Hello,

We are a small firm that builds humanoid robots to order for research groups and factory trials. We need a right hand for them: five fingers, a wrist and the forearm behind it, with 21 driven axes in all and 1,500 touch points on the digits and palm. We expect to take about 50 a year.

It should look and work like a large adult's hand. Keep it under 550 mm from the arm's flange to the middle fingertip, under 100 mm across the four knuckles, and inside a 120 mm cylinder at the forearm (cable plug aside). It may weigh 3 kg at most.

Thumb and index finger must hold 1.5 kg in a pinch. Thumb, index and middle should press with 10 N for as long as we like, the other two with 7 N. A straight digit will be pushed back with 18 N and must not suffer. We want a fist from a flat hand within a second. With the other movement centred, the wrist should bend 45° forward and 50° back, and tilt 15° to the thumb's side and 35° to the other.

The arm ends in ISO 9409-1-50-4-M6 and gives 24 V, 150 W, a CAN FD bus and a two-contact emergency stop. On a stop the wrist must stay where it is, the grip must yield to a trapped person, and the sensors must stay alive.

It works indoors, in dry halls. What wears in the fingertips must be renewable at a bench.

You are a prototype machine shop, so please plan with no tooling beyond small moulds that you can mill yourselves, and for one fitter putting each hand together.

Regards

The designer's answer:

**What the grip asks for**

I start at the fingertip. A finger the size of a large adult's has links of 42 and 25 mm and presses 17 mm beyond its last joint, so 10 N at a straight tip needs 10 x 0.084 = 0.84 N m at the knuckle. I aim for 1.0 N m there, 0.5 at the middle joint and 0.2 at the end joint, which all give just under 12 N. The 18 N push is worse: 1.5 N m at the knuckle. I don't ask the motors for that. Metal stops just beyond the straight position take it.

The wrist sees the payload at its longest lever: 14.7 N at 0.19 m, plus about 0.4 N m for the hand's own weight, or some 3.2 N m. I rate it at 3.75 N m.

Of the 21 axes, two go to the wrist, five to the thumb, four each to index and middle, and three each to ring and little, whose end joints follow their middle joints. That makes 19 in the digits.

**Where to put the motors**

Motors in the fingers would be simplest to control. A 13 mm gearmotor that gives 0.35 N m continuously is 52 mm long, longer than the first link, and a knuckle would need three of them. So the motors go into the forearm and pull cords.

One cord per axis with return springs would make the motors fight the springs. Two per axis means 38 motors. One cord more than axes in each digit is enough to keep all of them taut, and gives 19 + 5 = 24. I save 14 motors of 36 g, half a kilo.

Twenty-four in one ring, with 1 mm between them, need a shell 125 mm across, which breaks the 120 mm limit. I use two tiers: 16 on a 36 mm radius and 8 on 28.5 mm. The second tier costs 92 mm of length, which I have, and its open back takes the wrist's drives and a fan.

Each motor turns a 4 mm drum. With a 0.5 mm cord the working radius is 2.25 mm, so 0.35 N m gives 156 N, and the gearhead's 0.53 N m peak gives 236 N in a cord of 450 N. I estimate that 119 N reach a knuckle after friction. Three cords pull on its flexing side, and a net 233 N on a 4.3 mm idler gives the 1.0 N m. The drum lies right under a ball bearing in a milled cage, so the gearhead's shaft is spared most of the pull. A small torsion spring takes up to 12 mm of slack round each drum, also without power.

**A wrist that 24 cords pass through**

Bare cords would work the wrist as well as the fingers: five of them at 156 N, only 5 mm off its axis, make 3.9 N m, more than its rating. Each therefore runs in a lined coil of flat steel wire, 1.6 mm across, which bears the reaction itself. All 24 rise between the cheeks of a slim post, through a hollow cross, into the palm.

That leaves no middle for a motor. One on the joint would also have to match eleven finger gearmotors. Instead two push rods at the back drive the palm's bracket, which turns on the cross: together they pitch the hand, against each other they tilt it. Each is moved by a 4 x 1 ball screw with 380 N, about 340 N after its guide. The rods' lever falls from 16 mm to 6.6 mm at full extension, where 2 x 340 x 0.0066 still gives 4.5 N m. The 6 N m peak there puts 456 N in each rod.

The rods are 2.5 mm thick and cranked by up to 0.9 mm below their eyes. Direct load and bending make 93 + 267 = 360 MPa; with side loads I reckon on up to 560 MPa, still to be tested. So they are hardened 42CrMo4. The cross is stainless steel, because it carries an angle sensor that reads a magnet.

**Pieces for fifty sets**

Links, blocks and the palm's frame are milled from 7075, forearm plates and cages from 6061. The 26 drives alone weigh 1.02 kg, so steel stays where pins, rods and sleeves need it. Covers and shells are laser-sintered PA12: no moulds, and skirts and undercuts come free. The digits' pads and tips are rubber pressed in small moulds, the tips over a core. Idlers, rollers and bushes are turned bronze on steel pins and sleeves; the joints' pins are 3 mm at the knuckles and 2 mm further out; 400 N across a knuckle press its two bushes with about 31 MPa. No drum, roller or barrel is under eight cord diameters, which is about what a finger 13 to 16 mm wide has room for.

I buy gearmotors, screw drives, bearings, pins, springs, magnets, angle sensors and touch films. Nine films of 56 points, five of 108 and two of 228 make the 1,500.

**Wires, stop and assembly**

A board in the palm reads the films and 23 joint angles and sends them down one 3 mm harness that loops round the outside of the wrist. Four driver boards sit on a hollow aluminium core, through which the fan draws air. A fifth board holds fuses and two stop switches in series, one for each contact of the arm's stop. Either one cuts the motors and closes the wrist drives' brakes, while the logic rail stays on. The tendon motors have no brakes.

Each digit is pinned together from the tip inward. The forearm stacks up from its base: boards and core, lower tier, upper tier, wrist deck. Then come rods, cross and palm; the cords are wound taut before the forearm's shells close. Tie rods let base and boards come out from below, and a rubber tip peels off its blade to free a cord's end.

**Against the brief**

- Axes and touch points: 21 and 1,500, met.
- Size: 208 mm from wrist to middle fingertip, about a large man's hand, met. Length: 488 mm of 550 with the flange's spigot, met. Knuckles: about 86 mm of 100, met. Forearm: the socket's rim stands furthest out, 51 mm from the axis, so 102 mm of 120, met.
- Mass: I budget 2.0 kg and a tally of the pieces comes nearer 2.3 kg, of 3 kg allowed. Met on paper, to be weighed.
- Fingertip force: index and middle 11.8 N; a straight thumb 0.97 / 0.083 = 11.7 N; ring 0.66 / 0.084 = 7.9 N, and the shorter little finger more. Met for each digit if the cord friction is as estimated. All five at once for long are to be tested, since they share current and cooling. With straight fingers on a fixed surface the wrist is the limit: index and middle together ask 3.8 N m of it, just over its rating, and all four 6.3 N m, over its peak. A limit set for the rods' shortest lever would miss both cases, so the controller's limit must follow the lever, which isn't in the model yet: 340 N a rod for long, 456 N for seconds, and 7 N m at most. With that limit, and 0.4 N m for the hand's weight, index and middle ask 4.2 / (2 x 0.0066) = 318 N a rod fully back, only 6% under an estimate, so the drive's pull has to be measured. All four ask 6.7 / (2 x 0.016) = 209 N with the wrist straight, met on paper. At the brief's 50° back the lever is 16 x cos 50°, less 0.8 for the rods' slant, or 9.5 mm; 6.3 / (2 x 0.0095) = 332 N a rod is to be tested there. Where the hand's weight adds its 21 N, the 353 N are 4% over the limit, so that case is missed, and further back all four stay missed. A longer lever or stronger drives would have to be worked out for it; the model has neither.
- Pinch of 1.5 kg: to be tested. At continuous force the rubber needs a friction of 14.7 / (2 x 11.7) = 0.63. The fingers must also be bent: hung sideways on a straight index finger, half the load asks 0.69 N m of a swing joint rated at 0.62, and on a straight thumb 0.68 of one rated at 0.58. Grip and load share cords, so the bent pose has to be worked out.
- An 18 N push: taken on metal stops, which the thumb reaches only after giving way: 18 x 0.083 = 1.49 N m beat its base's 1.46 N m peak, so the controller must let it yield; to be tested. It is meant for one digit at a time, since two straight fingers pushed together ask 18 x 0.38 = 6.8 N m, over the wrist's 6 N m peak when it is bent fully back.
- Fist: the longest flexor travel is 19.3 mm, and the drum winds 23 mm/s, so 0.84 s plus the run-up. Met on paper, to be tested.
- Wrist: 54° forward, 60° back, 17° and 40° sideways, each with the other centred, against 45°, 50°, 15° and 35°. Met.
- Supply and bus: a 6.3 A fuse at 24 V, with the motors held to 5.5 A or 132 W, which leaves 18 W for boards whose 5 V and 3.3 V supplies give 13 W at most, and a CAN FD link on the fifth board, met. All 24 tendon motors at full pull would want 7 A, so the controller shares the current out.
- Stop: the sensors stay on, met. The wrist has power-off brakes; that they hold it under load is to be tested, and their torque to be specified. How readily the grip yields through the gearheads is to be tested; if they are too stiff, they need a lower ratio, and so stronger motors. The price is that a held object may drop. The manual warns of it on its first page: "On a stop or a loss of power the fingers may let go. Keep people from under anything that could hurt them." The robot's builder must see to that, by its controller or a fence, which rules out some work close to people. Whether that suits the buyer is still to be asked.
- Arm flange: four clear holes for M6 on 50 mm, a 31.5 mm spigot and a 6 mm dowel hole, to the standard, met. Dry halls: met, with nothing sealed.
- Renewal at the bench: met for tips and cords. How the glued touch film under a tip is renewed has to be worked out. The cords' life at these small radii is to be tested.
- Tooling: met with milling, turning, printing and small rubber moulds. One fitter can build it in groups; his hours are not costed, so fifty a year aren't shown until they are.

Two compromises remain. Beyond 20° of tilt the controller has to narrow the pitch, down to 18° back and 30° forward at 40°, because bracket or rod would meet the post; on the border itself edges just touch, so the limits are set inside it at calibration. And a finger that swings alone can meet its neighbour at about 6°, although its joint allows 15°. The controller must keep neighbours apart; the model has no such limit yet.

design.py (build123d, millimetres) builds the pieces and their assembly, and ends with product, the parts list, where each made piece names the folder of its shop programs. Its other words: bodies: what moves as one, the first standing still; joins: how the copies of a body hold; joints: a tree, each at 0 in the pose drawn; flexible: thin and springy; loops: pins that close a linkage; couples: gears, screws, belts and cables; springs: their two ends; cables: drawn only; order: each copy with the way it comes from, and how far; show: about six seconds of the product at work; stands: false if it is held, hung or bolted down; mounted: what a wall, door or bench holds; part_of: the larger machine; yearly: how many are made in a year; spec: the ratings, loads, sizes and flows of such a product; drives: what moves each axis; tools: tool points with their payload; tolerances: datums, sizes and fits that matter, by piece. Part 1 of 5:

FILE: design.py
"""Five-fingered tendon hand with a two-rod wrist and its forearm: 21 driven axes, 26 motors, 1,500 tactile points."""
import functools
import math
from bisect import bisect
from itertools import accumulate

from build123d import *


# The hand is laid out about the wrist's yaw pivot: z up the forearm, the palm toward +y, the thumb toward -x.
# A digit's pieces stand on their own joint: z along the link, y to the pad, x along the pin.
WRIST_HEIGHT = 280

# ---- Threads and fits
PITCH = {1.6: 0.35, 2: 0.4, 2.5: 0.45, 3: 0.5, 4: 0.7}
CLEARANCE = {1.6: 1.8, 2: 2.2, 2.5: 2.7, 3: 3.4, 4: 4.5, 6: 6.6}
HEADS = {  # across, high
    "ISO4762": {1.6: (3, 1.6), 2: (3.8, 2), 2.5: (4.5, 2.5), 3: (5.5, 3), 4: (7, 4)},
    "ISO7045": {1.6: (3.2, 1.3), 2: (4, 1.6), 2.5: (5, 2.1)},
    "ISO7380": {3: (5.7, 1.65)},
    "ISO10642": {2: (4.48, 1.24), 2.5: (5.6, 1.55), 3: (6.72, 1.86)},
    "TAPPING": {2.2: (4.2, 1.8)},
}
TAPPING_PILOT = 1.7
LEAD_IN, GLUE_LINE = 0.3, 0.04
CUTTER_R = 1.5

# ---- Digit joints
BIG_PIN, SMALL_PIN, PIN_PRESS = 3, 2, 0.02  # oversize dowels, pressed into H7 holes: a joint is closed and opened cold, and holds no glue
DOWEL_D, DOWEL_L, SEAT_PLAY = 2, 6, 0.02  # the play is for the retaining compound that holds each locating dowel and ball bearing
DOWEL_HOLE = DOWEL_D + SEAT_PLAY
BIG_SEAT, SMALL_SEAT, BUSH_PRESS = 4.5, 3.5, 0.03
BUSH_COLLAR, BUSH_FLANGE, BUSH_PLAY, END_PLAY = 1.4, 0.35, 0.08, 0.1
CORD_D, BINDING_D = 0.5, 0.7  # the tendons are a creep-free UHMWPE braid of 450 N; no drum, roller or barrel is under 8 of its diameters
LINER_D, LINER_BORE = 1.6, 1  # a closed coil of flat steel wire, lined with PTFE; its turns and its seats bear the cord's reaction with 130 MPa
BIG_ARM, SMALL_ARM, COUPLING_ARM, ROLLER_ARM, SWING_ARM, GIMBAL_ARM = 4.3, 3.6, 2.95, 2.5, 2.45, 5.1  # pitch radii of idlers, guide rollers and swing barrels
BIG_RIM, SMALL_RIM, COUPLING_RIM, ROLLER_RIM = (arm + 0.3 for arm in (BIG_ARM, SMALL_ARM, COUPLING_ARM, ROLLER_ARM))
IDLER_W, SMALL_IDLER_W, IDLER_PLAY = 1.5, 1.6, 0.06
IDLER_GROOVE = (0.4, 1.2)  # floor and mouth: the vee takes a cord 17 degrees out of its plane, and none comes in at more than 14
BIG_SLEEVE, SMALL_SLEEVE, SLEEVE_LEAD = 4, 3.5, 0.15  # the idlers run on these, and the rollers on 3 mm pins: all at under 40 MPa
MAGNET_W, BIG_MAGNET, SMALL_MAGNET, SHIM_T, STACK_PLAY = 1, 6, 5, 0.3, 0.05
BARREL_L, WIDE_BARREL_L = 6.4, 2.1
INNER, OUTER = 1.35, 2.95  # the idlers' tracks
FRONT, BACK = 1, -1
SENSOR, SENSOR_HOLE, FILM_HOLE = (2, 1.6), 2.05, 1.5
FLEXION_SENSOR, SWING_SENSOR, MIDDLE_SENSOR, END_SENSOR = (-3.7, -2.5), (3.5, 2.1), (2.3, -4.1), (1.5, 4.6)  # from each joint's axis
LINK_H, WEB_Y, EAR_T = 4, 2.8, 1.8
KNUCKLE_W, MIDDLE_JOINT_W, END_JOINT_W = 16.4, 14.4, 13
# A digit's section is one oval: cover, rounded flanks and pad. Between the joints a link has a waist, over which the cover's skirts hide its pins.
FLANK_R, CROWN_LEAN, SKIRT_PLAY = 18, 8, 0.1
WAIST_Z, WAIST_RUN, ROOT_WAIST, FAR_WAIST, MIDDLE_WAIST, WIDE_CHANNEL = 5.8, 9.5, 6.7, 5.8, 5.2, 20
BLOCK_GAP, BLOCK_SLOT, TONGUE_GAP, EAR_R = 7.6, 8, 4.4, 4.5
BLOCK_W, BLOCK_DEPTH, TONGUE_W = (gap + 2 * EAR_T for gap in (BLOCK_GAP, BLOCK_SLOT, TONGUE_GAP))
BIG_FORK, LUG_GAP, SMALL_FORK = (width + 2 * BUSH_FLANGE + END_PLAY for width in (BLOCK_W, BLOCK_DEPTH, TONGUE_W))
LUG_T, LUG_R = 2.5, 4
LUG_IN, LUG_OUT = LUG_GAP / 2, LUG_GAP / 2 + LUG_T
FORK_DEPTH, FORK_STEP, ROOT_SLOT, JOINT_SLOT = 5.5, 1.7, 7.5, 7  # each fork is deeper on the pad's side
# A roller on each side of a joint keeps a flexor wrapped on its idler: by 105 degrees, and 90 at a knuckle.
GUIDE_Y, ROOT_GUIDE_Z, GUIDE_Z, ANCHOR_Y, END_ANCHOR_Z = -0.3, 7.5, 7.9, -0.8, 7.3
FIRST_ANCHOR_Z, MIDDLE_ANCHOR_Z, THUMB_ANCHOR_Z = 13, 12.5, 16
# Metal stops lie one to three degrees beyond the ends of the ranges.
BLOCK_WAIST, WING_X, WING_Y, GABLE_R, ANVIL_HALF = (-6.5, -4.2), 7.6, 8.5, 3.4, 5.5
BLOCK_RELIEF, BLOCK_RELIEF_Z = (9, 3.2), -4.6
SHOULDER, END_STOP, STOP_W, STOP_PLAY = 5.8, 4.5, 2.5, 0.1

# ---- Fingers
SWING_OFFSET, FINGER_SWING = 10, 15
FIRST_L, SHORT_FIRST_L, MIDDLE_L, END_L = 42, 35, 25, 23
FINGERS = {  # knuckle x, knuckle z, lean, first link
    "index": (-32.5, 112.5, 0, FIRST_L),
    "middle": (-9.3, 118, -1, FIRST_L),
    "ring": (13.8, 113.5, -1.5, FIRST_L),
    "little": (36.8, 103.5, 3, SHORT_FIRST_L),
}
COUPLED = ("ring", "little")  # their end joints follow the middle joints
PEG, PEG_NECK, PEG_SLOT, PEG_PLAY, PEG_SCREW = (3.5, 11.6), (2.5, 4.4), (1.05, 0.8), 0.03, (2, 3)  # the coupling cord's winding peg
PEG_Y, PEG_BEFORE, PEG_SCREW_X, CORD_HOLE = 0.75, 13, 4, 1
COVER_SCREW_X, MIDDLE_SCREW_X, COVER_SEAT, COVER_BORE = 5.1, 5.55, 1, 3.8  # each cover has a pair of screws
FIRST_SCREW_Z = {FIRST_L: 22, SHORT_FIRST_L: 18}
MIDDLE_SCREW_Z, THUMB_SCREW_Z = 2.8, 13
ROOT_CROWN, MIDDLE_CROWN, END_CROWN = 4.2, 3.2, 2.1
ARCH_TOP, ARCH_SLOPE, ROOT_EDGE = 2.6, 42, -2.6  # the pointed arch in a first cover, and where its legs end
CHEVRON, CHEVRON_Y = (3.6, 1.3, 1), -7.2  # half span, width and thickness of the guard at its point
HOOD_R, HOOD_TOP, HOOD_FOOT, KNUCKLE_STRIP = (5.4, 6.3), 2.7, -4.6, (1.6, 5, 0.2)
STRIP, STRIP_SLOTS = (4, 24, 0.2), (5.4, 20.5)
BINDING_Z, THUMB_BINDING_Z = (8.6, 16.8), (14.5, 22.5)
BLADE_L, BLADE_H, BLADE_W = 16, 1.6, 7.2
BEAD_AT, BEAD_R = (-4.8, 12.6), 3.5  # the hollow in the blade's back that holds the tip
TIP_ROWS = [(6, 6.3, -5.9, 6), (9.5, 6.1, -5.5, 5.7), (13, 5.7, -5.1, 4.9), (16.5, 5.2, -4.8, 3.5), (19.5, 4.4, -4.5, 1.4), (21.8, 3.1, -4.3, -0.9), (END_L, 1.2, -3.7, -2.7)]
LITTLE_TIP_ROWS = [(6, 6.3, -5.9, 6), (10, 6.1, -5.7, 5.7), (14, 5.8, -5.4, 5.2)]
LITTLE_CAP_ROWS = [(13, 5.1, -4.5, 4.9), (16.5, 5.1, -4.5, 4.4), (19.5, 4.9, -4.4, 3.4), (21.8, 4.3, -4.1, 2), (END_L, 3, -3.4, 0.4)]
LITTLE_TIP_HOLE, TIP_FULLNESS = (-2.8, 12.4, 2.6), 2.3  # across, along, diameter
SMALL_FILM, LONG_FILM, PALM_FILM, FILM_T = (7, 8), (9, 12), (30, 19), 0.3  # 9 x 56 + 5 x 108 + 2 x 228 points

# ---- Thumb
THUMB_Y = 20.5
THUMB_KNUCKLE = (-51.8, 78.3)
THUMB_STRAIGHT, THUMB_BASE_LEAN, THUMB_LEAN = 65, 38, 58  # gimbal, metacarpal and first link, from the hand's axis
BASE_BEND, KNUCKLE_BEND = THUMB_STRAIGHT - THUMB_BASE_LEAN, THUMB_BASE_LEAN - THUMB_LEAN
THUMB_SWING, THUMB_BASE, THUMB_SIDE, THUMB_FLEXION = (0, 53), (-44, 63), (-20, 20), (0, 80)  # ranges
METACARPAL_L, THUMB_FIRST_L, THUMB_WAIST, METACARPAL_WAIST, LUG_BEVEL = 25, 31, 6, 7, 1.6
THUMB_ROWS = [  # along the link, half width, back, front, fullness
    (-2, 8.2, -8.8, 8.6, 2.7), (8, 8.2, -8.5, 8.6, 2.8), (18, 7.8, -7.5, 7.8, 3.2), (28, 7.5, -6.6, 7.2, 4.2), (40, 7.4, -5.9, 7.2, 5.4),
]
THUMB_TIP_ROWS = [(6, 7.3, -5.9, 5.9, 4), (9.5, 7.1, -5.5, 5.7, 3.4), (13, 6.6, -5.1, 4.9, 2.8), (16.5, 5.9, -4.8, 3.5, 2.4), (19.5, 4.8, -4.5, 1.4, 2.3), (21.8, 3.3, -4.3, -0.9, 2.3), (END_L, 1.3, -3.7, -2.7, 2.3)]
THUMB_RECESS, THUMB_CHEEK_R, THUMB_CHEEK_IN, THUMB_CHEEK_Y, THUMB_PAD_SPAN = (6.1, 16.8), 8.1, 6.35, (5.8, 6.9), (6, THUMB_FIRST_L - 5.6)  # the cover's cheeks close the end joint from both sides
METACARPAL_ROWS = [(0, 8.2, -8.6, 7, 4.5), (9, 8.2, -9.8, 7.4, 4.5), (18, 8.2, -10.7, 10.7, 6), (27, 8.2, -10.7, 10.7, 6), (36, 7.6, -8.6, 8.6, 5)]
METACARPAL_SKIN, TONGUE_Y, TONGUE_R = (1, 10.5), -7.5, 7  # where its cover and its cap begin; the cover's tongue over the knuckle
WEB_ROWS = [  # height, the hand's edge, the web's rim, its face toward the thumb
    (45, -40.2, -41.6, 11.8), (49, -42, -43.6, 11.8), (53, -43.3, -46, 11.8), (57, -44.2, -48.4, 11.8), (61, -44.9, -51, 11.8), (65, -45.4, -53.8, 11.4),
    (69, -45.9, -56.2, 10.2), (73, -46.4, -56.2, 8.4), (77, -46.8, -53.2, 7.5), (81, -47, -50.8, 7.1), (85, -46.8, -49.2, 7.1), (89, -45.6, -47.3, 7.1),
]
WEB_ROOT, WEB_LIP, WEB_PLAY, WEB_STUD, WEB_PITCH = -6, 1.1, 0.25, (1.2, 0.35), 2.3  # it laps over the back cover as far as its root; its grain is of round studs
METACARPAL_BACK, METACARPAL_ANCHOR, METACARPAL_ROW, METACARPAL_SCREW_Z = 6, (-4.3, 11.5), (-1.2, 15.5), 8.3
THUMB_SLOT, THUMB_WING_Y = 10, 9  # its two blocks are deeper than a finger's, for two swing barrels each
THUMB_LUG_IN, THUMB_LUG_OUT = (y + (THUMB_SLOT - BLOCK_SLOT) / 2 for y in (LUG_IN, LUG_OUT))
MOUNT_DECK, MOUNT_SCREWS, MOUNT_DOWELS = 8, [(-3.2, 0), (3.2, 0)], [(-6.8, -1.6), (6.8, -1.6)]
MOUNT_TILT, MOUNT_WALL, MOUNT_END = 60, (8.8, 13.3), -5.4  # the ferrules point to the middle of the swing
MOUNT_HOLES = {  # across the wall, and along the swing's axis
    "opposer": (-2.1, -4.2), "spreader": (1.8, -4.2), "first extensor": (-0.5, -1.7), "end extensor": (-0.5, 1.2), "first flexor": (-3.1, -0.2), "end flexor": (2.1, -0.2),
}
LEAD_HOLE = 1.5
PADS = {  # from, to, width and height at each, film
    "First pad": (9.5, FIRST_L - 11, (15.9, 3.8), (14.9, 3.3), LONG_FILM),
    "Short first pad": (9.5, SHORT_FIRST_L - 11, (15.8, 3.7), (15, 3.3), LONG_FILM),
    "Middle pad": (JOINT_SLOT, MIDDLE_L - JOINT_SLOT, (14, 2.8), (13.4, 2.4), SMALL_FILM),
    "Thumb pad": (*THUMB_PAD_SPAN, LONG_FILM),
}
FILM_Z = {name: (z0 + z1) / 2 for name, (z0, z1, *_) in PADS.items()}

# ---- Palm
HEEL_Z, HEEL_T, HEEL_GAP, HEEL_SEAT = 32, 6.5, 23, 25.5
COMB_TOP, COMB_T, COMB_HALF = 6.5, 6, 6.3  # below each swing axis
COMB_HOLES = {(OUTER, FRONT): (4.2, -3.3), (INNER, FRONT): (0, -1), (INNER, BACK): (2.85, -0.7)}  # by the cord's track and side at the knuckle
LINER_HOLE, INDEX_STRAIGHT = LINER_D + 0.1, 12
FRAME_LEFT = [(-26.4, HEEL_Z), (-33, 52), (-42.2, 80), (-42.2, 88), (-39.8, 96)]
FRAME_RIGHT = [(27.5, HEEL_Z), (29, 47), (32, 56), (35.5, 67), (42, 76)]
RIB_T, RIB_WINDOW, RIB_BRIDGE_Y = 2.5, (55, 71), 1.5
HEEL_SCREWS, HEEL_DOWELS = [(x, y) for x in (-16.5, 16.5) for y in (-5, 2.5)], [(-22, -1), (22, -1)]
PALM_BOARD, PALM_BOARD_AT, PALM_BOARD_HOLES = (47, 32, 1), (3.5, 69), (41, 26)
PALM_SOCKETS = {  # place on the board, and the way that the mouth faces (0 is down)
    "index": (-13.5, 13.6, 180), "middle": (-4.5, 13.6, 180), "ring": (4.5, 13.6, 180), "little": (13.5, 13.6, 180),
    "films": (-21.1, 5.5, -90), "thumb": (-21.1, -5.5, -90), "wrist": (-12.9, -13.6, 0), "harness": (16, 3, 0),
}
PALM_WINDOW_X, PALM_WINDOW_D = -24.8, 8  # a plug passes
PALM_ROWS = [  # z, thumb side, little-finger side, depth of the back, fullness, edge radius of the front
    (HEEL_Z, -33.5, 35, 15, 3.4, 7), (38, -36.4, 36.2, 15.8, 3.2, 8), (44, -39.8, 37.7, 16.4, 3.1, 8), (50, -42.4, 39.3, 16.8, 3, 8),
    (56, -44, 40.9, 17, 3, 8), (62, -45, 42.4, 17, 3.1, 8), (68, -45.8, 43.8, 16.8, 3.4, 8), (74, -46.5, 44.8, 16.4, 3.8, 7),
    (80, -47, 45.6, 15.8, 4.4, 6), (86, -46.6, 46, 15.1, 5, 5), (92, -44.3, 45.3, 14.4, 5.6, 5), (98, -41.9, 44.5, 13.7, 6.2, 5),
    (104, -40.7, 44.3, 13.1, 6.6, 5), (110, -40.3, 44.3, 12.7, 7, 5), (116, -40.3, 44.3, 12.4, 7, 5),
]
PALM_WALL, PALM_FRONT, VALLEY_DEPTH, VALLEY_FROM = 1.5, 11, 1, 68
SCALLOPS = [  # each an arc: its crest, then the valley in which it ends
    ((-42, 106.5),), ((-32.5, 109.4), (-22, 107)), ((-9, 115), (5, 107)), ((14.5, 109.2), (27.5, 103.2)), ((37, 100.6), (47, 95.5)),
]
BACK_SCREWS, EDGE_SCREWS, FRONT_SCREWS = [(-24.8, 37.5), (24.8, 35.8), (-40.2, 85.5)], [(-39, 99.3), (39, 65)], [(-29.8, 56.5), (22, 35.5)]
BACK_SEAT, EDGE_SEAT = LUG_OUT + 1.5, 7.5
CREASE_AT, CREASE = (-38, 55.5), (8.5, 0.9, 113)  # the slit beside the thumb's root: length, width, slant
PALM_PADS, PALM_PAD = [(-10, 82, 0), (19.5, 67, 90)], (34, 23, 1)

# ---- Tendons: track and side at each flexion joint that a cord crosses; it ends on the link beyond the last.
# A cord passes the swing pins on its track's side. Each digit has one cord more than axes, laid so that they can all be taut in every pose.
FINGER_TENDONS = {
    "end flexor": [(-OUTER, FRONT), (-INNER, FRONT), (-INNER, FRONT)],
    "middle extensor": [(-INNER, BACK), (-INNER, BACK)],
    "end extensor": [(-INNER, FRONT), (INNER, FRONT), (INNER, BACK)],
    "first extensor": [(INNER, BACK)],
    "first flexor": [(OUTER, FRONT)],
}
COUPLED_TENDONS = {
    "first flexor": [(-OUTER, FRONT)],
    "crossed flexor": [(-INNER, BACK), (-INNER, FRONT)],
    "end extensor": [(INNER, BACK), (INNER, BACK), (INNER, BACK)],
    "middle flexor": [(OUTER, FRONT), (INNER, FRONT)],
}
THUMB_TENDONS = {
    "opposer": [(-OUTER, BACK)],
    "spreader": [(OUTER, BACK)],
    "first extensor": [(-INNER, FRONT), (-INNER, BACK)],
    "end extensor": [(INNER, FRONT), (INNER, BACK), (INNER, BACK)],
    "first flexor": [(-OUTER, FRONT), (-OUTER, FRONT)],
    "end flexor": [(OUTER, FRONT), (OUTER, FRONT), (INNER, FRONT)],
}
TENDONS = {"thumb": THUMB_TENDONS, **{name: COUPLED_TENDONS if name in COUPLED else FINGER_TENDONS for name in FINGERS}}
FERRULE_HOLE, CAGE_FERRULE_HOLE, TRUMPET_R, TRUMPET_L = 2.35, 2.5, 4, 1.9  # the trumpet opens to 28 degrees; no cord leaves at more than 27
FERRULE = (FERRULE_HOLE - 0.05, 6.3, 2.8, 2, 1.6)  # shank and its length, head and its length, depth of the liner's cup
CAGE_FERRULE = (CAGE_FERRULE_HOLE + PIN_PRESS, 3.2, 3.3, 1.5, 2)

# ---- Wrist
PITCH_Z, YAW_RANGE, PITCH_RANGE = 10, (-17, 40), (-60, 54)
AXLE_D, AXLE_PLAY, WRIST_EAR_T, SIDE_PLAY = 5, 0.04, 3, 0.2
WRIST_SEAT, WRIST_COLLAR, WRIST_RECESS = 8, (11, 0.7), (11.4, 0.8)  # bronze bushes, for slow rocking: the rods' peak of 456 N presses one with 30 MPa
CROSS_W, CROSS_DEPTH, CROSS_BORE, CROSS_FOOT, CROSS_WALL_Z, CROSS_BOSS = 16.4, 24, 10, -7.3, 4, 5.8
CROSS_EARS = {BACK: 13, FRONT: 11.5}
AXLE_HEAD, AXLE_THREAD, WRIST_SENSOR_R = (6.6, 1.2), (3, 3.2), 6.4
POST_GAP, POST_FOOT, POST_SLOT = 10, (17, 23), (5, -17, -7.5)
POST_SIDE = [(7.5, -1.8), (5.2, -6), (5.2, -10), (8, -14.5)]  # its waist lets the bracket's ears pass when the wrist both yaws and extends
LINER_FAN = [(3.9, 14, 21.5), (5.6, 16, 19.7), (3.9, 7.3, 17.8), (3.9, 5.6, 7.3)]  # by row and column: how far each liner bows out under the cross; the bows are the wrist's slack
FAN_OUT_Z, FAN_WIDEST_Z, DECK_WAY = -8, -23, (23.2, 4.2)
POST_SCREWS, POST_DOWELS = [(x, y) for x in (-5.4, 5.4) for y in (-7.5, 7.5)], [(0, -8.2), (0, 8.2)]
POST_FACE, PITCH_EAR_IN = CROSS_DEPTH / 2 - WRIST_EAR_T - SIDE_PLAY, CROSS_W / 2 + SIDE_PLAY
PITCH_EAR_OUT, PITCH_EAR_R = PITCH_EAR_IN + WRIST_EAR_T, 7.5
ROD_X, ROD_Y, ROD_D, ROD_HEAD_D = 16.8, -16, 2.5, 8.2
ROD_CRANK, ROD_BEND_R, EYE_PIN = [(0, 11.5), (0.8, 19), (-1.1, 27), (0, 33)], 10, (3.8, 0.5)  # each bend: outward of the line of thrust, and below the eye
OUTER_EAR = (23.1, 25.6)
ROD_EAR_R, STOP_Z = 3.8, 15
EYE_FOOT, EYE_NECK, EYE_T, CLEVIS_DEPTH, LOCK_NUT = (4.4, 9.7), 7.4, 7, 5.5, (5, 1.25)
TRUNNION_D, JOURNAL_D, INNER_JOURNAL, JOURNAL_PLAY = 4, 3, BIG_PIN + PIN_PRESS, 0.04  # the inner journal runs in a flanged knuckle bush
BUSH_D, BUSH_PITCH, BUSH_START, BUSH_SLOT = 5, 0.5, 0.35, (1, 0.6)  # the outer bush's fine thread, its chamfer and the driver's slot
TRUNNION_STEPS = [x - ROD_X for x in (PITCH_EAR_IN + 0.2, PITCH_EAR_OUT + BUSH_FLANGE + 0.05, OUTER_EAR[0] - 0.05, OUTER_EAR[1])]
BRACKET_X, BRACKET_Y, BRACKET_Z, BAR_Y, WINDOW = (-26.5, 28.5), (-15.5, 7), 17.5, -18.5, (19.6, 21, 27)
WINDOW_TOP, BRACKET_CORNER, ROD_BOSS, BRACKET_POCKET, POCKET_DEPTH = 15.6, (2.5, 6), (6.4, 24.4), ((21.6, 25.4), (23, 30.2)), 1.2
NOSE_Z, NOSE_T, PAD_X = 16, 3, 4.8  # the pitch stops
BRACKET_SCREWS = [(x, 29.6) for x in (-22.5, -11, 12.5, 16.4)]
COMB, COMB_Y, COMB_PITCH, COMB_BAY = (26, 10, 4), 0.4, (2.2, 1.9), (18, 3.3)
HARNESS_D, HARNESS_Y, CLAMP_SCREW, PRONG = 3, -4, (-9.5, 20), (17, 11.5)
HARNESS_LOOP = [  # points and headings: in beside the rod, out over the rim, and round to the palm's side
    ((27.2, -2.5, 2), (0, 0.2, -1)), ((31, 0.7, -6.7), (0.62, 0.53, -0.58)), ((34, 8.8, -11.3), (-0.08, 0.95, -0.31)),
    ((28.8, 16.9, -14.1), (-0.84, 0.5, -0.24)), ((20.9, 20.1, -21.5), (-0.36, 0.07, -0.93)),
]
HARNESS_GROOVE, LEAD_GROOVE = (2.5, 3.5), (0.6, 1.5)  # depth and width: they squeeze the harness by 0.5 and the lead by 0.3
BALL_X, BALL_Y, BALL_Z, STROKE = 18, -14.5, -55, 40
ROD_END = (12, 4.5, 21, 7.9, 6)  # head, its width, centre to shank's end, ball, its width
ROD_L = math.dist((BALL_X, BALL_Y, BALL_Z), (ROD_X, ROD_Y, PITCH_Z))
CARRIAGE_H, CARRIAGE_PAD, SLEEVE, SCREW_AT, GUIDE_AT, GUIDE_D, GUIDE_L = 11, 5, (7.6, 22), (9.2, -21.3), (4.3, -13), 5, 70
GUIDE_HOLE, GUIDE_PLAY = GUIDE_D + SEAT_PLAY, 0.04
NUT_D, NUT_PITCH, NUT_COLLAR, SCREW_D, SCREW_LEAD, SCREW_L, SCREW_JOURNAL = 9, 0.75, (11, 3), 4, 1, 70, 4.5
DRIVE_D, DRIVE_L, DRIVE_PILOT, DRIVE_PCD = 16, 58, 7, 12

# ---- Forearm; angles count from the palm's side (+y) toward the little finger (+x)
TOOL_PCD, TOOL_PILOT, TOOL_DOWEL, TOOL_SPIGOT, TOOL_D = 50, 31.5, 6, 5, 63  # ISO 9409-1-50-4-M6, the tool's side
FLANGE_T, FLANGE_SCREW_R, FLANGE_PILOT, FLANGE_DOWEL = 5, 39, (8, 3), (0, -28.5)
BASE_Z = TOOL_SPIGOT + FLANGE_T - WRIST_HEIGHT
ARM_ROWS = [(BASE_Z, 46), (-234, 47), (-196, 47.9), (-170, 48.2), (-145, 48), (-120, 47), (-98, 45.4), (-77, 43), (-55, 40.1), (-33, 37.2), (-17, 34.8)]
RIM_Z, SHELL_WALL, SEAM_LAP = ARM_ROWS[-1][0], 2.2, 1.5
FAN_AT, FAN, FAN_HOLES, FAN_Y, GUARD_T, GUARD_SCREWS = (0.8, -96.5), (20, 6), 16, -38.5, 0.8, 14.5
FAN_WINDOW, FAN_SLOTS, FAN_RECESS, FAN_DOT = (16, 18), (-9.4, -11.9), (-13.2, 0.7), (15, -93.5)
WINDOW_ARCH, GUARD_OPENING = 5, 14.6
SIDE_SLOT = (-130, 6, 118, 140)  # height, width, from and to what angle
GRILLE, GRILLE_D = [(120, [-160 + 4.4 * k for k in range(-2, 3)]), (131, [-160 + 6 * k for k in range(-1, 2)])], 3
ARCH = (31, 14.3, -200)  # half width, rise, springing
HATCH_SCREWS, SEAM_SCREWS = (157.5, -180.5, 47.2), (101, -140, 46.8)  # angle, height, radius under the head
SOCKET_Z, SOCKET_THREAD, SOCKET_WALL, SEAM_TAB_R = -246, 12, (42, 45.5), 38.5
PLATE_T = 4
DECK_TOP, DECK_R, DECK_FOOT, DECK_LUG = -20, 32.3, -37, (23.3, -20.5, 17)
HEAD_NOTCH_W = 6.5  # the two screws beside the rods bear on the lugs, so that a rod's crank passes over their heads
ROD_BAY = (12.6, -14.4, 3.7)  # widens each rod's window, for the rod end at full yaw
UPPER_TOP, UPPER_R, UPPER_BACK, LOWER_TOP, LOWER_R = DECK_TOP - PLATE_T - SLEEVE[1] - STROKE, 38, -31, -178, 40
BASE_T, BASE_R, BASE_RING, SPOKE_W = 6, 43.7, 35, 12
BASE_TOP = BASE_Z + BASE_T  # 30 below the motors' tails: every plug is reached through this gallery
CORE_W, CORE_BORE, TIE_R, TIE_L, TIE_HOLE, TIE_WELL, TIE_SINK = 34, 30, 20, 92, 3.6, 8.5, 3.4
CORE_ANGLES, BOARD_ANGLES = (0, 90, 180, 270), (45, 135, -135, -45)
DRIVER_BOARD, DRIVER_Z, DRIVER_HOLES, GAP_PAD_T = (34, 52, 1.2), -225, (-1, 22), 0.5
DRIVER_SOCKETS, DRIVER_BUS, SOCKET_H = [(u, v) for v in (-22.6, -15.6) for u in (-10.6, 0, 10.6)], (-13.6, 16), 4.4
BRIDGE_BOARD, BRIDGE_SCREW_R, BRIDGE_BUS_R, SPACER = (82, 1.6), 37, 30, (5, 3)
BRIDGE_SOCKETS = {  # the core's face that it stands before, distance from the axis, and offset along the face; all but the supply's are upright
    "supply": (45, 34.5, 0), "signals": (-45, 35.5, 0), "palm": (135, 35.5, -2), "fan": (135, 35.5, 7.5),
    "right drive": (-135, 35.3, -6), "left drive": (-135, 35.3, 6),
}
MOTOR_D, MOTOR_L, MOTOR_PILOT, MOTOR_PCD, SHAFT_D, SHAFT_L, SHAFT_FLAT = 13, 52, 5, 10, 3, 12, 1
BEARING = (5, 11, 3)  # ISO 15 size 618/5, over each spool: bore, outside, width
BEARING_SEAT = BEARING[1] + SEAT_PLAY
HUB_LIFT, HUB_BORE, HUB_COLLAR, HUB_NECK, HUB_SCREW_Z, SET_SCREW = 0.5, 5, (9.6, 4.5), (7, 3.6), 2.4, (3, 4)
DOG_H, DOG_ARC = 1, 30
HUB_L, TAKE_UP = HUB_COLLAR[1] + HUB_NECK[1] + DOG_H, 360 - 2 * DOG_ARC  # so many degrees take up 12 mm of slack cord
SPRING_WIRE, SPRING_FREE_OUTSIDE, SPRING_FREE_TURNS = 0.35, 10.5, 9 + 1 / 3  # the take-up spring as it is bought
SPRING_PRELOAD = 450  # degrees that it is still wound shut when all the slack is taken up
SPRING_WIND = SPRING_PRELOAD + TAKE_UP  # under a taut cord, as drawn; the dogs let it wind no further
SPRING_R = (SPRING_FREE_OUTSIDE - SPRING_WIRE) / 2 * SPRING_FREE_TURNS / (SPRING_FREE_TURNS + SPRING_WIND / 360)  # fully wound, it stands clear of neck and dogs
SPRING_TANGS, TANG_NOTCH = (2.5, 1), (1.1, 1.4)  # the long tang stays in the hub while that is drawn back to wind the spring
RING_LIFT, RING_BASE, RING_CHEEK = HUB_L + END_PLAY, (HUB_COLLAR[0], 3.1), (8.8, 1.3)
RING_L, KNOT_R, KNOT_HOLE, KNOT_NOTCH = RING_BASE[1] + RING_CHEEK[1], 3.5, 0.8, (2, 1.8)
SPOOL_STEM, SPOOL_RIM, SPOOL_DRUM, SPOOL_FLANGE = (HUB_BORE - 0.03, RING_LIFT + RING_L + END_PLAY), (5.6, 0.5), (8 * CORD_D, 2.6), (8.8, 0.5)
SPOOL_SHOULDER, SPOOL_JOURNAL, SPOOL_BORE_L, SCREW_WAY = (6.6, 0.2), (BEARING[0] - 0.02, BEARING[2]), 8.5, SET_SCREW[0] + 0.1
SPOOL_ARM, CORD_Z = (SPOOL_DRUM[0] + CORD_D) / 2, HUB_LIFT + SPOOL_STEM[1] + SPOOL_RIM[1] + SPOOL_DRUM[1] / 2
CAGE_H, CAGE_ROOF, CAGE_LIP, CAGE_SILL, CAGE_RIM = 21, 3.5, 9.2, 13, 1.3
UPPER_POST, LOWER_POST = 4.5, 5.5  # half the angle that a cage's post takes
HUB_ROOM_R = 6.1  # the lower posts are cut back so far from each spool's axis, and its set screw swings past them
UPPER_RING, LOWER_RING = 28.5, 36
UPPER_ANGLES, LOWER_ANGLES = [14 + 28 * k for k in range(4)], [11.25 + 22.5 * k for k in range(8)]  # and their mirror images
UPPER_WALL, LOWER_WALL, CAGE_END, CAGE_POST, HORN = (21, 24), (27.5, 31.5), 101, (32.8, 37.3), (120, 132, 140, -53)
UPPER_CAGE_SCREWS, UPPER_CAGE_DOWELS, LOWER_CAGE_SCREWS, LOWER_CAGE_DOWELS = (0, 124, -124), (56, -56), (47, -47, 137, -137), (92, -92)
UPPER_BEND, LOWER_BEND, LINER_WAY = 16, 20, 18  # the liners' radius out of each cage, and their hole in the upper plate
PILLAR_D = 6
SHORT_PILLARS = [(26, -14.3), (-26, -14.3), (0, 16)]
LONG_PILLARS = [(9, 18.2), (-9, 18.2), (20.6, -10.1), (-20.6, -10.1)]
HARNESS_NOTCHES, NOTCH_W, DECK_NOTCH_W = {"deck": (28.6, 46), "upper": (36, 84), "lower": (42.8, 135)}, 5.2, 6.6
SHELL_SCREWS = {  # height, the frame's radius there, angle
    "back": [(-34, DECK_R, 109), (-56, CAGE_POST[1], 136), (BASE_Z + 3.5, BASE_R, 120)],
    "front": [(-34, DECK_R, 71), (BASE_Z + 3.5, BASE_R, 60)],
    "hatch": [(BASE_Z + 3.5, BASE_R, 160)],
}
SHELL_SEAT, SHELL_THREAD = 1.3, 4.4

CUT, KEEP = Mode.SUBTRACT, Mode.INTERSECT
FOOT = (Align.CENTER, Align.CENTER, Align.MIN)
X, Y, Z = Vector(1, 0, 0), Vector(0, 1, 0), Vector(0, 0, 1)


# ---------------------------------------------------------------- Features
def sin(degrees):
    return math.sin(math.radians(degrees))


def cos(degrees):
    return math.cos(math.radians(degrees))


def polar(r, angle, z=0.0):
    return Vector(r * sin(angle), r * cos(angle), z)


def both_sides(angles):
    return [side * a for side in (1, -1) for a in angles]


def between(a, b, share):
    return a + (b - a) * share


def aim(at, along):
    return Location(Plane(at, z_dir=along))


def mouths(at, along, ahead=0.0):
    """One place or a list of them, with one direction or as many."""
    spots = at if isinstance(at, list) else [at]
    ways = along if isinstance(along, list) else [along] * len(spots)
    return Locations(*(aim(Vector(spot) - way * ahead, way) for spot, way in zip(spots, ways)))


def peg(at, along, d, length, mode=Mode.ADD):
    with mouths(at, along):
        Cylinder(d / 2, length, align=FOOT, mode=mode)


def countersink(at, along, d, across):
    with mouths(at, along, 0.1):
        Cone(across / 2 + 0.1, d / 2, (across - d) / 2 + 0.1, align=FOOT, mode=CUT)


def hole(at, along, d, depth, lead=0.0):
    with mouths(at, along, 0.1):
        Cylinder(d / 2, depth + 0.1, align=FOOT, mode=CUT)
    if lead:
        countersink(at, along, d, d + 2 * lead)


def seat(centre, along, d, width, lead=LEAD_IN):
    """A reamed H7 bore right through, with a lead-in at both mouths."""
    half = [(0, width / 2 + 0.1), (d / 2 + lead + 0.1, width / 2 + 0.1), (d / 2, width / 2 - lead)]
    reamer = turned([*half, *[(r, -z) for r, z in reversed(half)]])
    with mouths(centre, along):
        add(reamer, mode=CUT)


def tapped(at, along, d, depth):
    """A blind thread, and its core hole two pitches deeper."""
    core, floor = (d - PITCH[d]) / 2, depth + 2 * PITCH[d]
    tap = turned([(0, -0.1), (d / 2, -0.1), (d / 2, depth), (core, depth), (core, floor), (0, floor)])
    with mouths(at, along):
        add(tap, mode=CUT)


def sunk(at, along, d, depth):
    """A clearance hole for an ISO 10642 screw."""
    hole(at, along, CLEARANCE[d], depth)
    countersink(at, along, CLEARANCE[d], HEADS["ISO10642"][d][0])


def level(points, z):
    return [(x, y, z) for x, y in points]


def upright(points, y):
    return [(x, y, z) for x, z in points]


def slab(x, y, z, mode=Mode.ADD):
    with Locations((sum(x) / 2, sum(y) / 2, sum(z) / 2)):
        Box(abs(x[1] - x[0]), abs(y[1] - y[0]), abs(z[1] - z[0]), mode=mode)


def panel(u, v, r=0.0, mode=Mode.ADD):
    with Locations((sum(u) / 2, sum(v) / 2)):
        if r:
            RectangleRounded(abs(u[1] - u[0]), abs(v[1] - v[0]), r, mode=mode)
        else:
            Rectangle(abs(u[1] - u[0]), abs(v[1] - v[0]), mode=mode)


def outline(points, mode=Mode.ADD):
    points = [tuple(p)[:2] for p in points]
    turning = sum(a[0] * b[1] - a[1] * b[0] for a, b in zip(points, points[1:] + points[:1]))
    Polygon(*(points if turning > 0 else points[::-1]), align=None, mode=mode)


def symmetric(half):
    return [*half, *[(-u, v) for u, v in reversed(half)]]


def swung(points, angle):
    return [(u * cos(angle) - v * sin(angle), u * sin(angle) + v * cos(angle)) for u, v in points]


def tangent(centre, r, point, side):
    reach = Vector(point) - Vector(centre)
    turn = math.atan2(reach.Y, reach.X) + side * math.acos(r / reach.length)
    return centre[0] + r * math.cos(turn), centre[1] + r * math.sin(turn)


def lug(centre, r, base):
    """A round end, with tangents to the ends of its base; the base runs counter-clockwise."""
    outline([tangent(centre, r, base[0], -1), *base, tangent(centre, r, base[-1], 1)])
    with Locations(centre):
        Circle(r)


def sector(r0, r1, a0, a1, mode=Mode.ADD):
    with BuildSketch() as ring:
        Circle(r1)
        Circle(r0, mode=CUT)
        outline([(0, 0), *(polar(2 * r1, between(a0, a1, k / 4)) for k in range(5))], KEEP)
    add(ring.sketch, mode=mode)


def ease(r=CUTTER_R + 0.1):
    """Gives the sketch's inside corners the cutter's radius."""
    offset(amount=r, kind=Kind.INTERSECTION)
    offset(amount=-r)


def turned(profile):
    """A body of revolution about z, from (radius, z) corners."""
    return Solid.revolve(Face(Wire.make_polygon([(r, 0, z) for r, z in profile])), 360, Axis.Z)


def flank(width, y=LINK_H):
    """Half a digit's width, so far off its widest line."""
    return width / 2 - FLANK_R + math.sqrt(FLANK_R ** 2 - y ** 2)


def crown_points(width, height, side):
    """The oval from flank to flank, over a link's back (side -1) or front (1)."""
    a, b = flank(width) / cos(CROWN_LEAN), height / (1 - sin(CROWN_LEAN))
    return [(a * cos(t), side * (LINK_H + b * (sin(t) - sin(CROWN_LEAN)))) for t in (between(CROWN_LEAN, 180 - CROWN_LEAN, k / 10) for k in range(11))]


def crown(rows, side, skirts=()):
    """A body on a link's back or front, through rows of z, width and height; skirts: the levels through which it goes on round the flanks."""
    sections = []
    for z, width, height in rows:
        down = [(flank(width, y), y) for y in skirts]
        points = [*down, *crown_points(width, height, side), *[(-x, y) for x, y in down[::-1]]]
        arc = Edge.make_spline(level(points, z), parameters=list(range(len(points))))
        sections.append(Face(Wire([arc, Edge.make_line(arc @ 1, arc @ 0)])))
    loft(sections)


def oval_points(half, back, front, fullness=TIP_FULLNESS):
    """A superellipse: fullness 2 is an ellipse, 6 nearly square."""
    reach = lambda a: (abs(cos(a)) ** fullness + abs(sin(a)) ** fullness) ** (-1 / fullness)
    return [(half * reach(a) * cos(a), (back + front) / 2 + (front - back) / 2 * reach(a) * sin(a)) for a in range(95, 455, 10)]


def ovals(rows):
    """A smooth body through rows of z, half width, back, front and fullness."""
    loft([Face(Wire([Edge.make_spline(level(oval_points(*row), z), periodic=True, parameters=list(range(37)))])) for z, *row in rows])


# ---------------------------------------------------------------- Digits
def block(slot, wing):
    """Two crossing slots leave two ears for flexion and two for the swing; a relief under the former clears the outer cords at full swing.
    The link's heel and face land on the four wings; the front ones land on the swing lug's gable."""
    low, high = BLOCK_WAIST
    half, depth, foot = BLOCK_W / 2, slot / 2 + EAR_T, BLOCK_DEPTH / 2
    with BuildPart() as part:
        with BuildSketch(Plane.YZ):
            lug((0, 0), EAR_R, [(-depth, high), (-depth, -20), (foot, -20), (foot, high)])
            panel((0, wing), (-20, high))
            ease()
            panel((depth, 10), (-30, low), mode=CUT)
        extrude(amount=WING_X, both=True)
        with BuildSketch(Plane.XZ):
            lug((0, -SWING_OFFSET), LUG_R, [(half, low), (half, 10), (-half, 10), (-half, low)])
            panel((-WING_X, WING_X), (low, 10))
            ease()
            for side in (1, -1):
                panel((side * half, side * 10), (high, 20), mode=CUT)
            with Locations((0, BLOCK_RELIEF_Z)):
                SlotOverall(*BLOCK_RELIEF, mode=CUT)
        extrude(amount=10, both=True, mode=KEEP)
        slab((-BLOCK_GAP / 2, BLOCK_GAP / 2), (-10, 10), (low, 10), CUT)
        slab((-10, 10), (-slot / 2, slot / 2), (-20, high), CUT)
        seat((0, 0, 0), X, BIG_SEAT, BLOCK_W, 0.2)
        seat((0, 0, -SWING_OFFSET), Y, BIG_SEAT, 2 * depth, 0.2)
        hole((-half, *FLEXION_SENSOR), X, SENSOR_HOLE, EAR_T + 0.1)
        hole((SWING_SENSOR[0], depth, SWING_SENSOR[1] - SWING_OFFSET), -Y, SENSOR_HOLE, EAR_T + 0.1)
    return part.part


def make_knuckle_block():
    return block(BLOCK_SLOT, WING_Y)


def make_thumb_block():
    return block(THUMB_SLOT, THUMB_WING_Y)


def gable(limits, reach, base, r=GABLE_R):
    """A lug about the origin, with a flat on which each end of the range lands; reach and base run from -x to +x."""
    angles = limits[0] - 1, limits[1] + 1
    left, right = ((x, (r - x * sin(a)) / cos(a)) for a, x in zip(angles, reach))
    outline([polar(r, angles[0]), left, *base, right, polar(r, angles[1])])
    Circle(r)


def heel(angle):
    """A cheek's corner, which lands on the block's back wings when the joint is bent back to this angle."""
    back = -BLOCK_DEPTH / 2
    return swung([(0, 0), (0, -LINK_H), (back, -LINK_H), (back, -2.8), (-LINK_H, -1.3), (-LINK_H, 0)], angle)


def square_end(z, reach):
    """A cheek's end, squared on the back as a stop against bending back."""
    corner = (STOP_W - LINK_H, z + reach)
    return [(0, z), (-LINK_H, z), (-LINK_H, z + reach), corner, tangent((0, z), LINK_H, corner, -math.copysign(1, reach))]


def link_width(z, length, root=KNUCKLE_W, end=MIDDLE_JOINT_W):
    return between(root, end, z / length)


def link_blank(length, *stops):
    """Round at both joints but for its stops."""
    with BuildSketch(Plane.YZ) as side:
        with Locations((0, length / 2)):
            SlotCenterToCenter(length, 2 * LINK_H, rotation=90)
        for corners in stops:
            outline(corners)
        ease()
    extrude(side.sketch, amount=KNUCKLE_W, both=True)


def round_flanks(width):
    for side in (1, -1):
        start, end = (Vector(side * (width(z) / 2 - FLANK_R), 0, z) for z in (-10, 60))
        peg(start, (end - start).normalized(), 2 * FLANK_R, 70, KEEP)


def waist(end_z, end_half):
    """Half the plan of a link, from the step behind its knuckle cheeks."""
    return [(ROOT_WAIST, WAIST_Z), (ROOT_WAIST, WAIST_RUN), (end_half, end_z)]

def waist_width(plan, z):
    (x0, z0), (x1, z1) = plan[1:3]
    return 2 * between(x0, x1, min(max((z - z0) / (z1 - z0), 0), 1))


ROOT_CHEEKS = [(KNUCKLE_W, -10), (KNUCKLE_W, WAIST_Z)]
THUMB_PLAN = [*waist(THUMB_FIRST_L - JOINT_SLOT, THUMB_WAIST), (THUMB_WAIST, THUMB_FIRST_L + 10)]


def fork(width, z, way, slot):
    """Opens the end at the joint z; way points into the link."""
    for y, depth in ((-10, FORK_DEPTH), (FORK_STEP, slot)):
        with BuildSketch(Plane.XZ.offset(-y)) as gap:
            panel((-width / 2, width / 2), (z - way * 10, z + way * depth), CUTTER_R + 0.1)
        extrude(gap.sketch, amount=-20, mode=CUT)


def channel(length, wide=0):
    """Open to the back; it takes four tracks as far as wide, and two beyond."""
    with BuildSketch(Plane.XZ.offset(-WEB_Y)) as way:
        panel((-TONGUE_GAP / 2, TONGUE_GAP / 2), (0, length))
        if wide:
            panel((-BLOCK_GAP / 2, BLOCK_GAP / 2), (0, wide), CUTTER_R + 0.1)
    extrude(way.sketch, amount=3 * LINK_H, mode=CUT)


def link_holes(length, width, root_guide_z, anchor_z, screw, pad):
    """Guide pins, the pin round which cords are spliced, the cover's screws and the film's lead."""
    for z, d in ((root_guide_z, BIG_PIN), (anchor_z, SMALL_PIN), (length - GUIDE_Z, BIG_PIN)):
        seat((0, GUIDE_Y, z), X, d, width(z), 0.15)
    tapped(screw_pair(*screw, -LINK_H), Y, 1.6, 4)
    hole((0, WEB_Y, FILM_Z[pad]), Y, FILM_HOLE, 2)


def screw_pair(x, z, y):
    return [(side * x, y, z) for side in (1, -1)]


def first_link(length, pad, coupled):
    """A channel with a fork round the knuckle block and a tongue for the middle joint, whose two stops are the tongue's shoulders.
    In a coupled finger it carries the winding peg and its two set screws."""
    plan = waist(length - SHOULDER, FAR_WAIST)
    width = lambda z: waist_width(plan, z)
    with BuildPart() as link:
        link_blank(length, heel(0))
        round_flanks(lambda z: link_width(z, length))
        with BuildSketch(Plane.XZ):
            outline(symmetric([*ROOT_CHEEKS, *plan, (TONGUE_W / 2, length - SHOULDER), (TONGUE_W / 2, length + 5)]))
            panel((-TONGUE_GAP / 2, TONGUE_GAP / 2), (length - JOINT_SLOT, length + 10), CUTTER_R + 0.1, CUT)
        extrude(amount=2 * LINK_H, both=True, mode=KEEP)
        fork(BIG_FORK, 0, 1, ROOT_SLOT)
        channel(length, WIDE_CHANNEL)
        seat((0, 0, 0), X, BIG_PIN, KNUCKLE_W, 0.2)
        seat((0, 0, length), X, SMALL_SEAT, TONGUE_W, 0.2)
        hole((-TONGUE_W / 2, MIDDLE_SENSOR[0], length + MIDDLE_SENSOR[1]), X, SENSOR_HOLE, EAR_T + 0.6)
        link_holes(length, width, ROOT_GUIDE_Z, FIRST_ANCHOR_Z, (COVER_SCREW_X, FIRST_SCREW_Z[length]), pad)
        if coupled:
            z = length - PEG_BEFORE
            seat((0, PEG_Y, z), X, PEG[0], width(z), 0.15)
            hole(screw_pair(PEG_SCREW_X, z, -LINK_H), Y, PEG_SCREW[0], LINK_H + PEG_Y)
    return link.part


def make_first_link():
    return first_link(FIRST_L, "First pad", False)


def make_ring_first_link():
    return first_link(FIRST_L, "First pad", True)


def make_short_first_link():
    return first_link(SHORT_FIRST_L, "Short first pad", True)


def make_winding_peg():
    """The coupling cord passes through its neck and is locked under four of its own turns. A screwdriver winds it until the tip stands straight;
    10 degrees move the tip by 4.5. Two set screws then hold it."""
    r, neck, end, waist = (PEG[0] - PEG_PLAY) / 2, PEG_NECK[0] / 2, PEG[1] / 2, PEG_NECK[1] / 2
    half = [(0, end), (r - 0.2, end), (r, end - 0.2), (r, waist), (neck, waist)]
    with BuildPart() as part:
        add(turned([*half, *[(u, -z) for u, z in reversed(half)]]))
        peg((0, -r, waist - CORD_HOLE), Y, CORD_HOLE, 2 * r, CUT)
        slab((-PEG_SLOT[0] / 2, PEG_SLOT[0] / 2), (-5, 5), (end - PEG_SLOT[1], end), CUT)
    return part.part


def middle_width(z):
    return link_width(z, MIDDLE_L, MIDDLE_JOINT_W, END_JOINT_W)


def make_middle_link():
    """A channel with a fork at each end."""
    with BuildPart() as link:
        link_blank(MIDDLE_L, square_end(0, STOP_PLAY - SHOULDER), square_end(MIDDLE_L, END_STOP))
        round_flanks(middle_width)
        for side in (1, -1):
            slab((side * MIDDLE_WAIST, side * 10), (-10, 10), (WAIST_Z, MIDDLE_L - WAIST_Z), CUT)
        for z, way in ((0, 1), (MIDDLE_L, -1)):
            fork(SMALL_FORK, z, way, JOINT_SLOT)
            seat((0, 0, z), X, SMALL_PIN, middle_width(z), 0.2)
        channel(MIDDLE_L)
        link_holes(MIDDLE_L, lambda z: 2 * MIDDLE_WAIST, GUIDE_Z, MIDDLE_ANCHOR_Z, (MIDDLE_SCREW_X, MIDDLE_SCREW_Z), "Middle pad")
    return link.part


def make_thumb_link():
    """As a middle link, with a heel and a toe for the knuckle's two stops."""
    width = lambda z: waist_width(THUMB_PLAN, z)
    toe = [*swung([(0, 0), (0, -LINK_H), (6.8, -LINK_H)], KNUCKLE_BEND + THUMB_FLEXION[1]), (LINK_H, 4.6), (0, 4.6)]
    with BuildPart() as link:
        link_blank(THUMB_FIRST_L, heel(KNUCKLE_BEND + THUMB_FLEXION[0]), toe, square_end(THUMB_FIRST_L, END_STOP))
        round_flanks(lambda z: KNUCKLE_W)
        with BuildSketch(Plane.XZ):
            outline(symmetric([*ROOT_CHEEKS, *THUMB_PLAN]))
        extrude(amount=2 * LINK_H, both=True, mode=KEEP)
        fork(BIG_FORK, 0, 1, ROOT_SLOT)
        fork(SMALL_FORK, THUMB_FIRST_L, -1, JOINT_SLOT)
        channel(THUMB_FIRST_L, THUMB_FIRST_L - 10.5)
        seat((0, 0, 0), X, BIG_PIN, KNUCKLE_W, 0.2)
        seat((0, 0, THUMB_FIRST_L), X, SMALL_PIN, 2 * THUMB_WAIST, 0.2)
        link_holes(THUMB_FIRST_L, width, ROOT_GUIDE_Z, THUMB_ANCHOR_Z, (COVER_SCREW_X, THUMB_SCREW_Z), "Thumb pad")
    return link.part


def blade_profile():
    lug((0, 0), LINK_H, [(BLADE_H, BLADE_L), (-BLADE_H, BLADE_L)])
    with Locations(BEAD_AT):
        Circle(BEAD_R, mode=CUT)


@functools.cache
def blade():
    """The end link's outside, which is also the socket of the tip."""
    with BuildPart() as part:
        with BuildSketch(Plane.YZ):
            blade_profile()
        extrude(amount=TONGUE_W, both=True)
        with BuildSketch(Plane.XZ):
            outline(symmetric([(TONGUE_W / 2, -5), (TONGUE_W / 2, 10), (BLADE_W / 2, BLADE_L), (BLADE_W / 2, BLADE_L + 1)]))
        extrude(amount=LINK_H + 1, both=True, mode=KEEP)
    return part.part


END_WING_X = TIP_ROWS[0][1] - 0.1


def make_end_link():
    """Its two wings land on the squared ends of the fork."""
    with BuildPart() as link:
        add(blade())
        with BuildSketch(Plane.YZ):
            blade_profile()
            panel((-LINK_H, -0.5), (END_STOP + STOP_PLAY, TIP_ROWS[0][0]), mode=KEEP)
        extrude(amount=END_WING_X, both=True)
        with BuildSketch(Plane.XZ):
            panel((-TONGUE_GAP / 2, TONGUE_GAP / 2), (-10, END_ANCHOR_Z + 2.5), CUTTER_R + 0.1)
        extrude(amount=LINK_H + 1, both=True, mode=CUT)
        seat((0, 0, 0), X, SMALL_SEAT, TONGUE_W, 0.2)
        hole((-TONGUE_W / 2, ANCHOR_Y, END_ANCHOR_Z), X, SMALL_PIN, TONGUE_W + 0.1)
        hole((-TONGUE_W / 2, *END_SENSOR), X, SENSOR_HOLE, EAR_T + 0.1)
    return link.part


METACARPAL_SLOT = METACARPAL_L - 6


def metacarpal_side(play=0.0):
    """The corners of its side view beyond the fork, from the pad's side round to the back."""
    out, back, foot = THUMB_LUG_OUT + play, METACARPAL_BACK, METACARPAL_SLOT - 2 - play
    return [(LINK_H, THUMB_WING_Y + 0.5), (out, foot), (out, METACARPAL_L + 5), (-out, METACARPAL_L + 5), (-out, foot), (-back, foot), (-back, -1)]


def metacarpal_section(play=0.0):
    """Its waist and lugs, bevelled to lie inside the rounded cover."""
    x, y = METACARPAL_WAIST + play, THUMB_LUG_OUT + play
    outline(symmetric([(x - LUG_BEVEL, -y), (x, LUG_BEVEL - y), (x, y - LUG_BEVEL), (x - LUG_BEVEL, y)]))


def make_metacarpal():
    """A fork round the thumb's first block and, square to it, two gabled lugs round its second. A second row of rollers leads the cords onto that block's barrels."""
    half, slot, out = KNUCKLE_W / 2, METACARPAL_SLOT, THUMB_LUG_OUT
    with BuildPart() as link:
        with BuildSketch(Plane.YZ):
            lug((0, 0), LINK_H, metacarpal_side())
            outline(heel(BASE_BEND + THUMB_BASE[0]))
            ease()
            panel((-THUMB_LUG_IN, THUMB_LUG_IN), (slot, METACARPAL_L + 10), CUTTER_R + 0.1, CUT)
        extrude(amount=KNUCKLE_W, both=True)
        with BuildSketch(Plane((0, 0, METACARPAL_L), x_dir=X, z_dir=-Y)):
            gable(THUMB_SIDE, (-half, half), [(-half, -40), (half, -40)])
        extrude(amount=out + 1, both=True, mode=KEEP)
        with BuildSketch(Plane.XY.offset(WAIST_Z)):
            Rectangle(40, 40)
            with BuildSketch(mode=CUT):
                metacarpal_section()
        extrude(amount=METACARPAL_L, mode=CUT)
        fork(BIG_FORK, 0, 1, ROOT_SLOT)
        with BuildSketch(Plane.XZ.offset(-WEB_Y)) as way:
            outline(symmetric([(BLOCK_GAP / 2, 0), (BLOCK_GAP / 2, METACARPAL_ROW[1]), (BIG_RIM + 0.2, slot + 2)]))
            fillet(way.vertices().group_by(Axis.Y)[-1], CUTTER_R + 0.1)
        extrude(amount=2 * out, mode=CUT)
        seat((0, 0, 0), X, BIG_PIN, KNUCKLE_W, 0.2)
        seat([(0, GUIDE_Y, ROOT_GUIDE_Z), (0, *METACARPAL_ROW)], X, BIG_PIN, 2 * METACARPAL_WAIST, 0.15)
        seat((0, *METACARPAL_ANCHOR), X, SMALL_PIN, 2 * METACARPAL_WAIST, 0.15)
        seat((0, 0, METACARPAL_L), Y, BIG_PIN, 2 * out, 0.2)
        tapped(screw_pair(COVER_SCREW_X, METACARPAL_SCREW_Z, -METACARPAL_BACK), Y, 1.6, 2.7)
    return link.part


MOUNT_FOOT, MOUNT_WAY = THUMB_Y - LUG_IN, Vector(-cos(MOUNT_TILT), 0, sin(MOUNT_TILT))


def on_slant(across, y=0.0, depth=MOUNT_WALL[1]):
    """A point on the thumb mount's slanted wall."""
    return Vector(across * sin(MOUNT_TILT), y, across * cos(MOUNT_TILT)) - MOUNT_WAY * depth


def slant_corners(depth, x):
    """The free end of a face of that wall, and where the face reaches x."""
    ends = [on_slant(across, 0, depth) for across in (MOUNT_END, (x - depth * cos(MOUNT_TILT)) / sin(MOUNT_TILT))]
    return [(at.X, at.Z) for at in ends]


MOUNT_LINERS = {tendon: on_slant(*at) for tendon, at in MOUNT_HOLES.items()}
MOUNT_STOPS = (-THUMB_SWING[1], -THUMB_SWING[0])


def make_thumb_mount():
    """Stands about the thumb's swing axis (y), with its deck toward the palm (+x)."""
    inside, outside = slant_corners(MOUNT_WALL[0], MOUNT_DECK), slant_corners(MOUNT_WALL[1], MOUNT_FOOT)
    with BuildPart() as mount:
        with BuildSketch(Plane.XZ):
            gable(MOUNT_STOPS, (-6, MOUNT_FOOT), [inside[0], *outside])
        extrude(amount=THUMB_LUG_OUT, both=True)
        with BuildSketch(Plane.XZ):
            outline([(-10, -15), *inside, (MOUNT_DECK, 10), (-10, 10)])
        extrude(amount=THUMB_LUG_IN, both=True, mode=CUT)
        seat((0, 0, 0), Y, BIG_PIN, 2 * THUMB_LUG_OUT, 0.2)
        for y, z in MOUNT_SCREWS:
            hole((MOUNT_DECK, y, z), X, CLEARANCE[2.5], MOUNT_FOOT)
            hole((MOUNT_DECK, y, z), X, 4.8, 2.6)
        hole(list(MOUNT_LINERS.values()), MOUNT_WAY, FERRULE_HOLE, MOUNT_WALL[1] - MOUNT_WALL[0] + 0.1)
        hole([(MOUNT_FOOT, y, z) for y, z in MOUNT_DOWELS], -X, DOWEL_HOLE, 3.2)
    return mount.part


def cover_fixing(x, z, back=LINK_H):
    """The counterbores of a cover's two screws; they run out through its sloping sides."""
    peg(screw_pair(x, z, -back - COVER_SEAT), -Y, COVER_BORE, 8, CUT)
    hole(screw_pair(x, z, -back), -Y, CLEARANCE[1.6], 8)
    for side in (1, -1):
        slab((side * x, side * 10), (-back - COVER_SEAT, -12), (z - COVER_BORE / 2 + 0.6, z + COVER_BORE / 2 - 0.6), CUT)


SKIRTS = (LINK_H - SKIRT_PLAY, 2, 0, -1.6, -2.9)


def link_room(plan):
    """Takes the link's waist, and its cheeks whole, out of a cover."""
    with BuildSketch(Plane.XZ.offset(LINK_H)) as room:
        outline(symmetric([(x + SKIRT_PLAY, z + SKIRT_PLAY * (1 if z < WAIST_RUN else -1)) for x, z in plan]))
    extrude(room.sketch, amount=-20, mode=CUT)


def pointed(top, half):
    """The arch's two legs."""
    drop = half * math.tan(math.radians(ARCH_SLOPE))
    return [(-half, top - drop), (0, top), (half, top - drop)]


def chevron(play=0.0):
    half, width, _ = CHEVRON
    outline([*pointed(ARCH_TOP - play, half + play), *pointed(ARCH_TOP + width / cos(ARCH_SLOPE) + play, half + play)[::-1]])
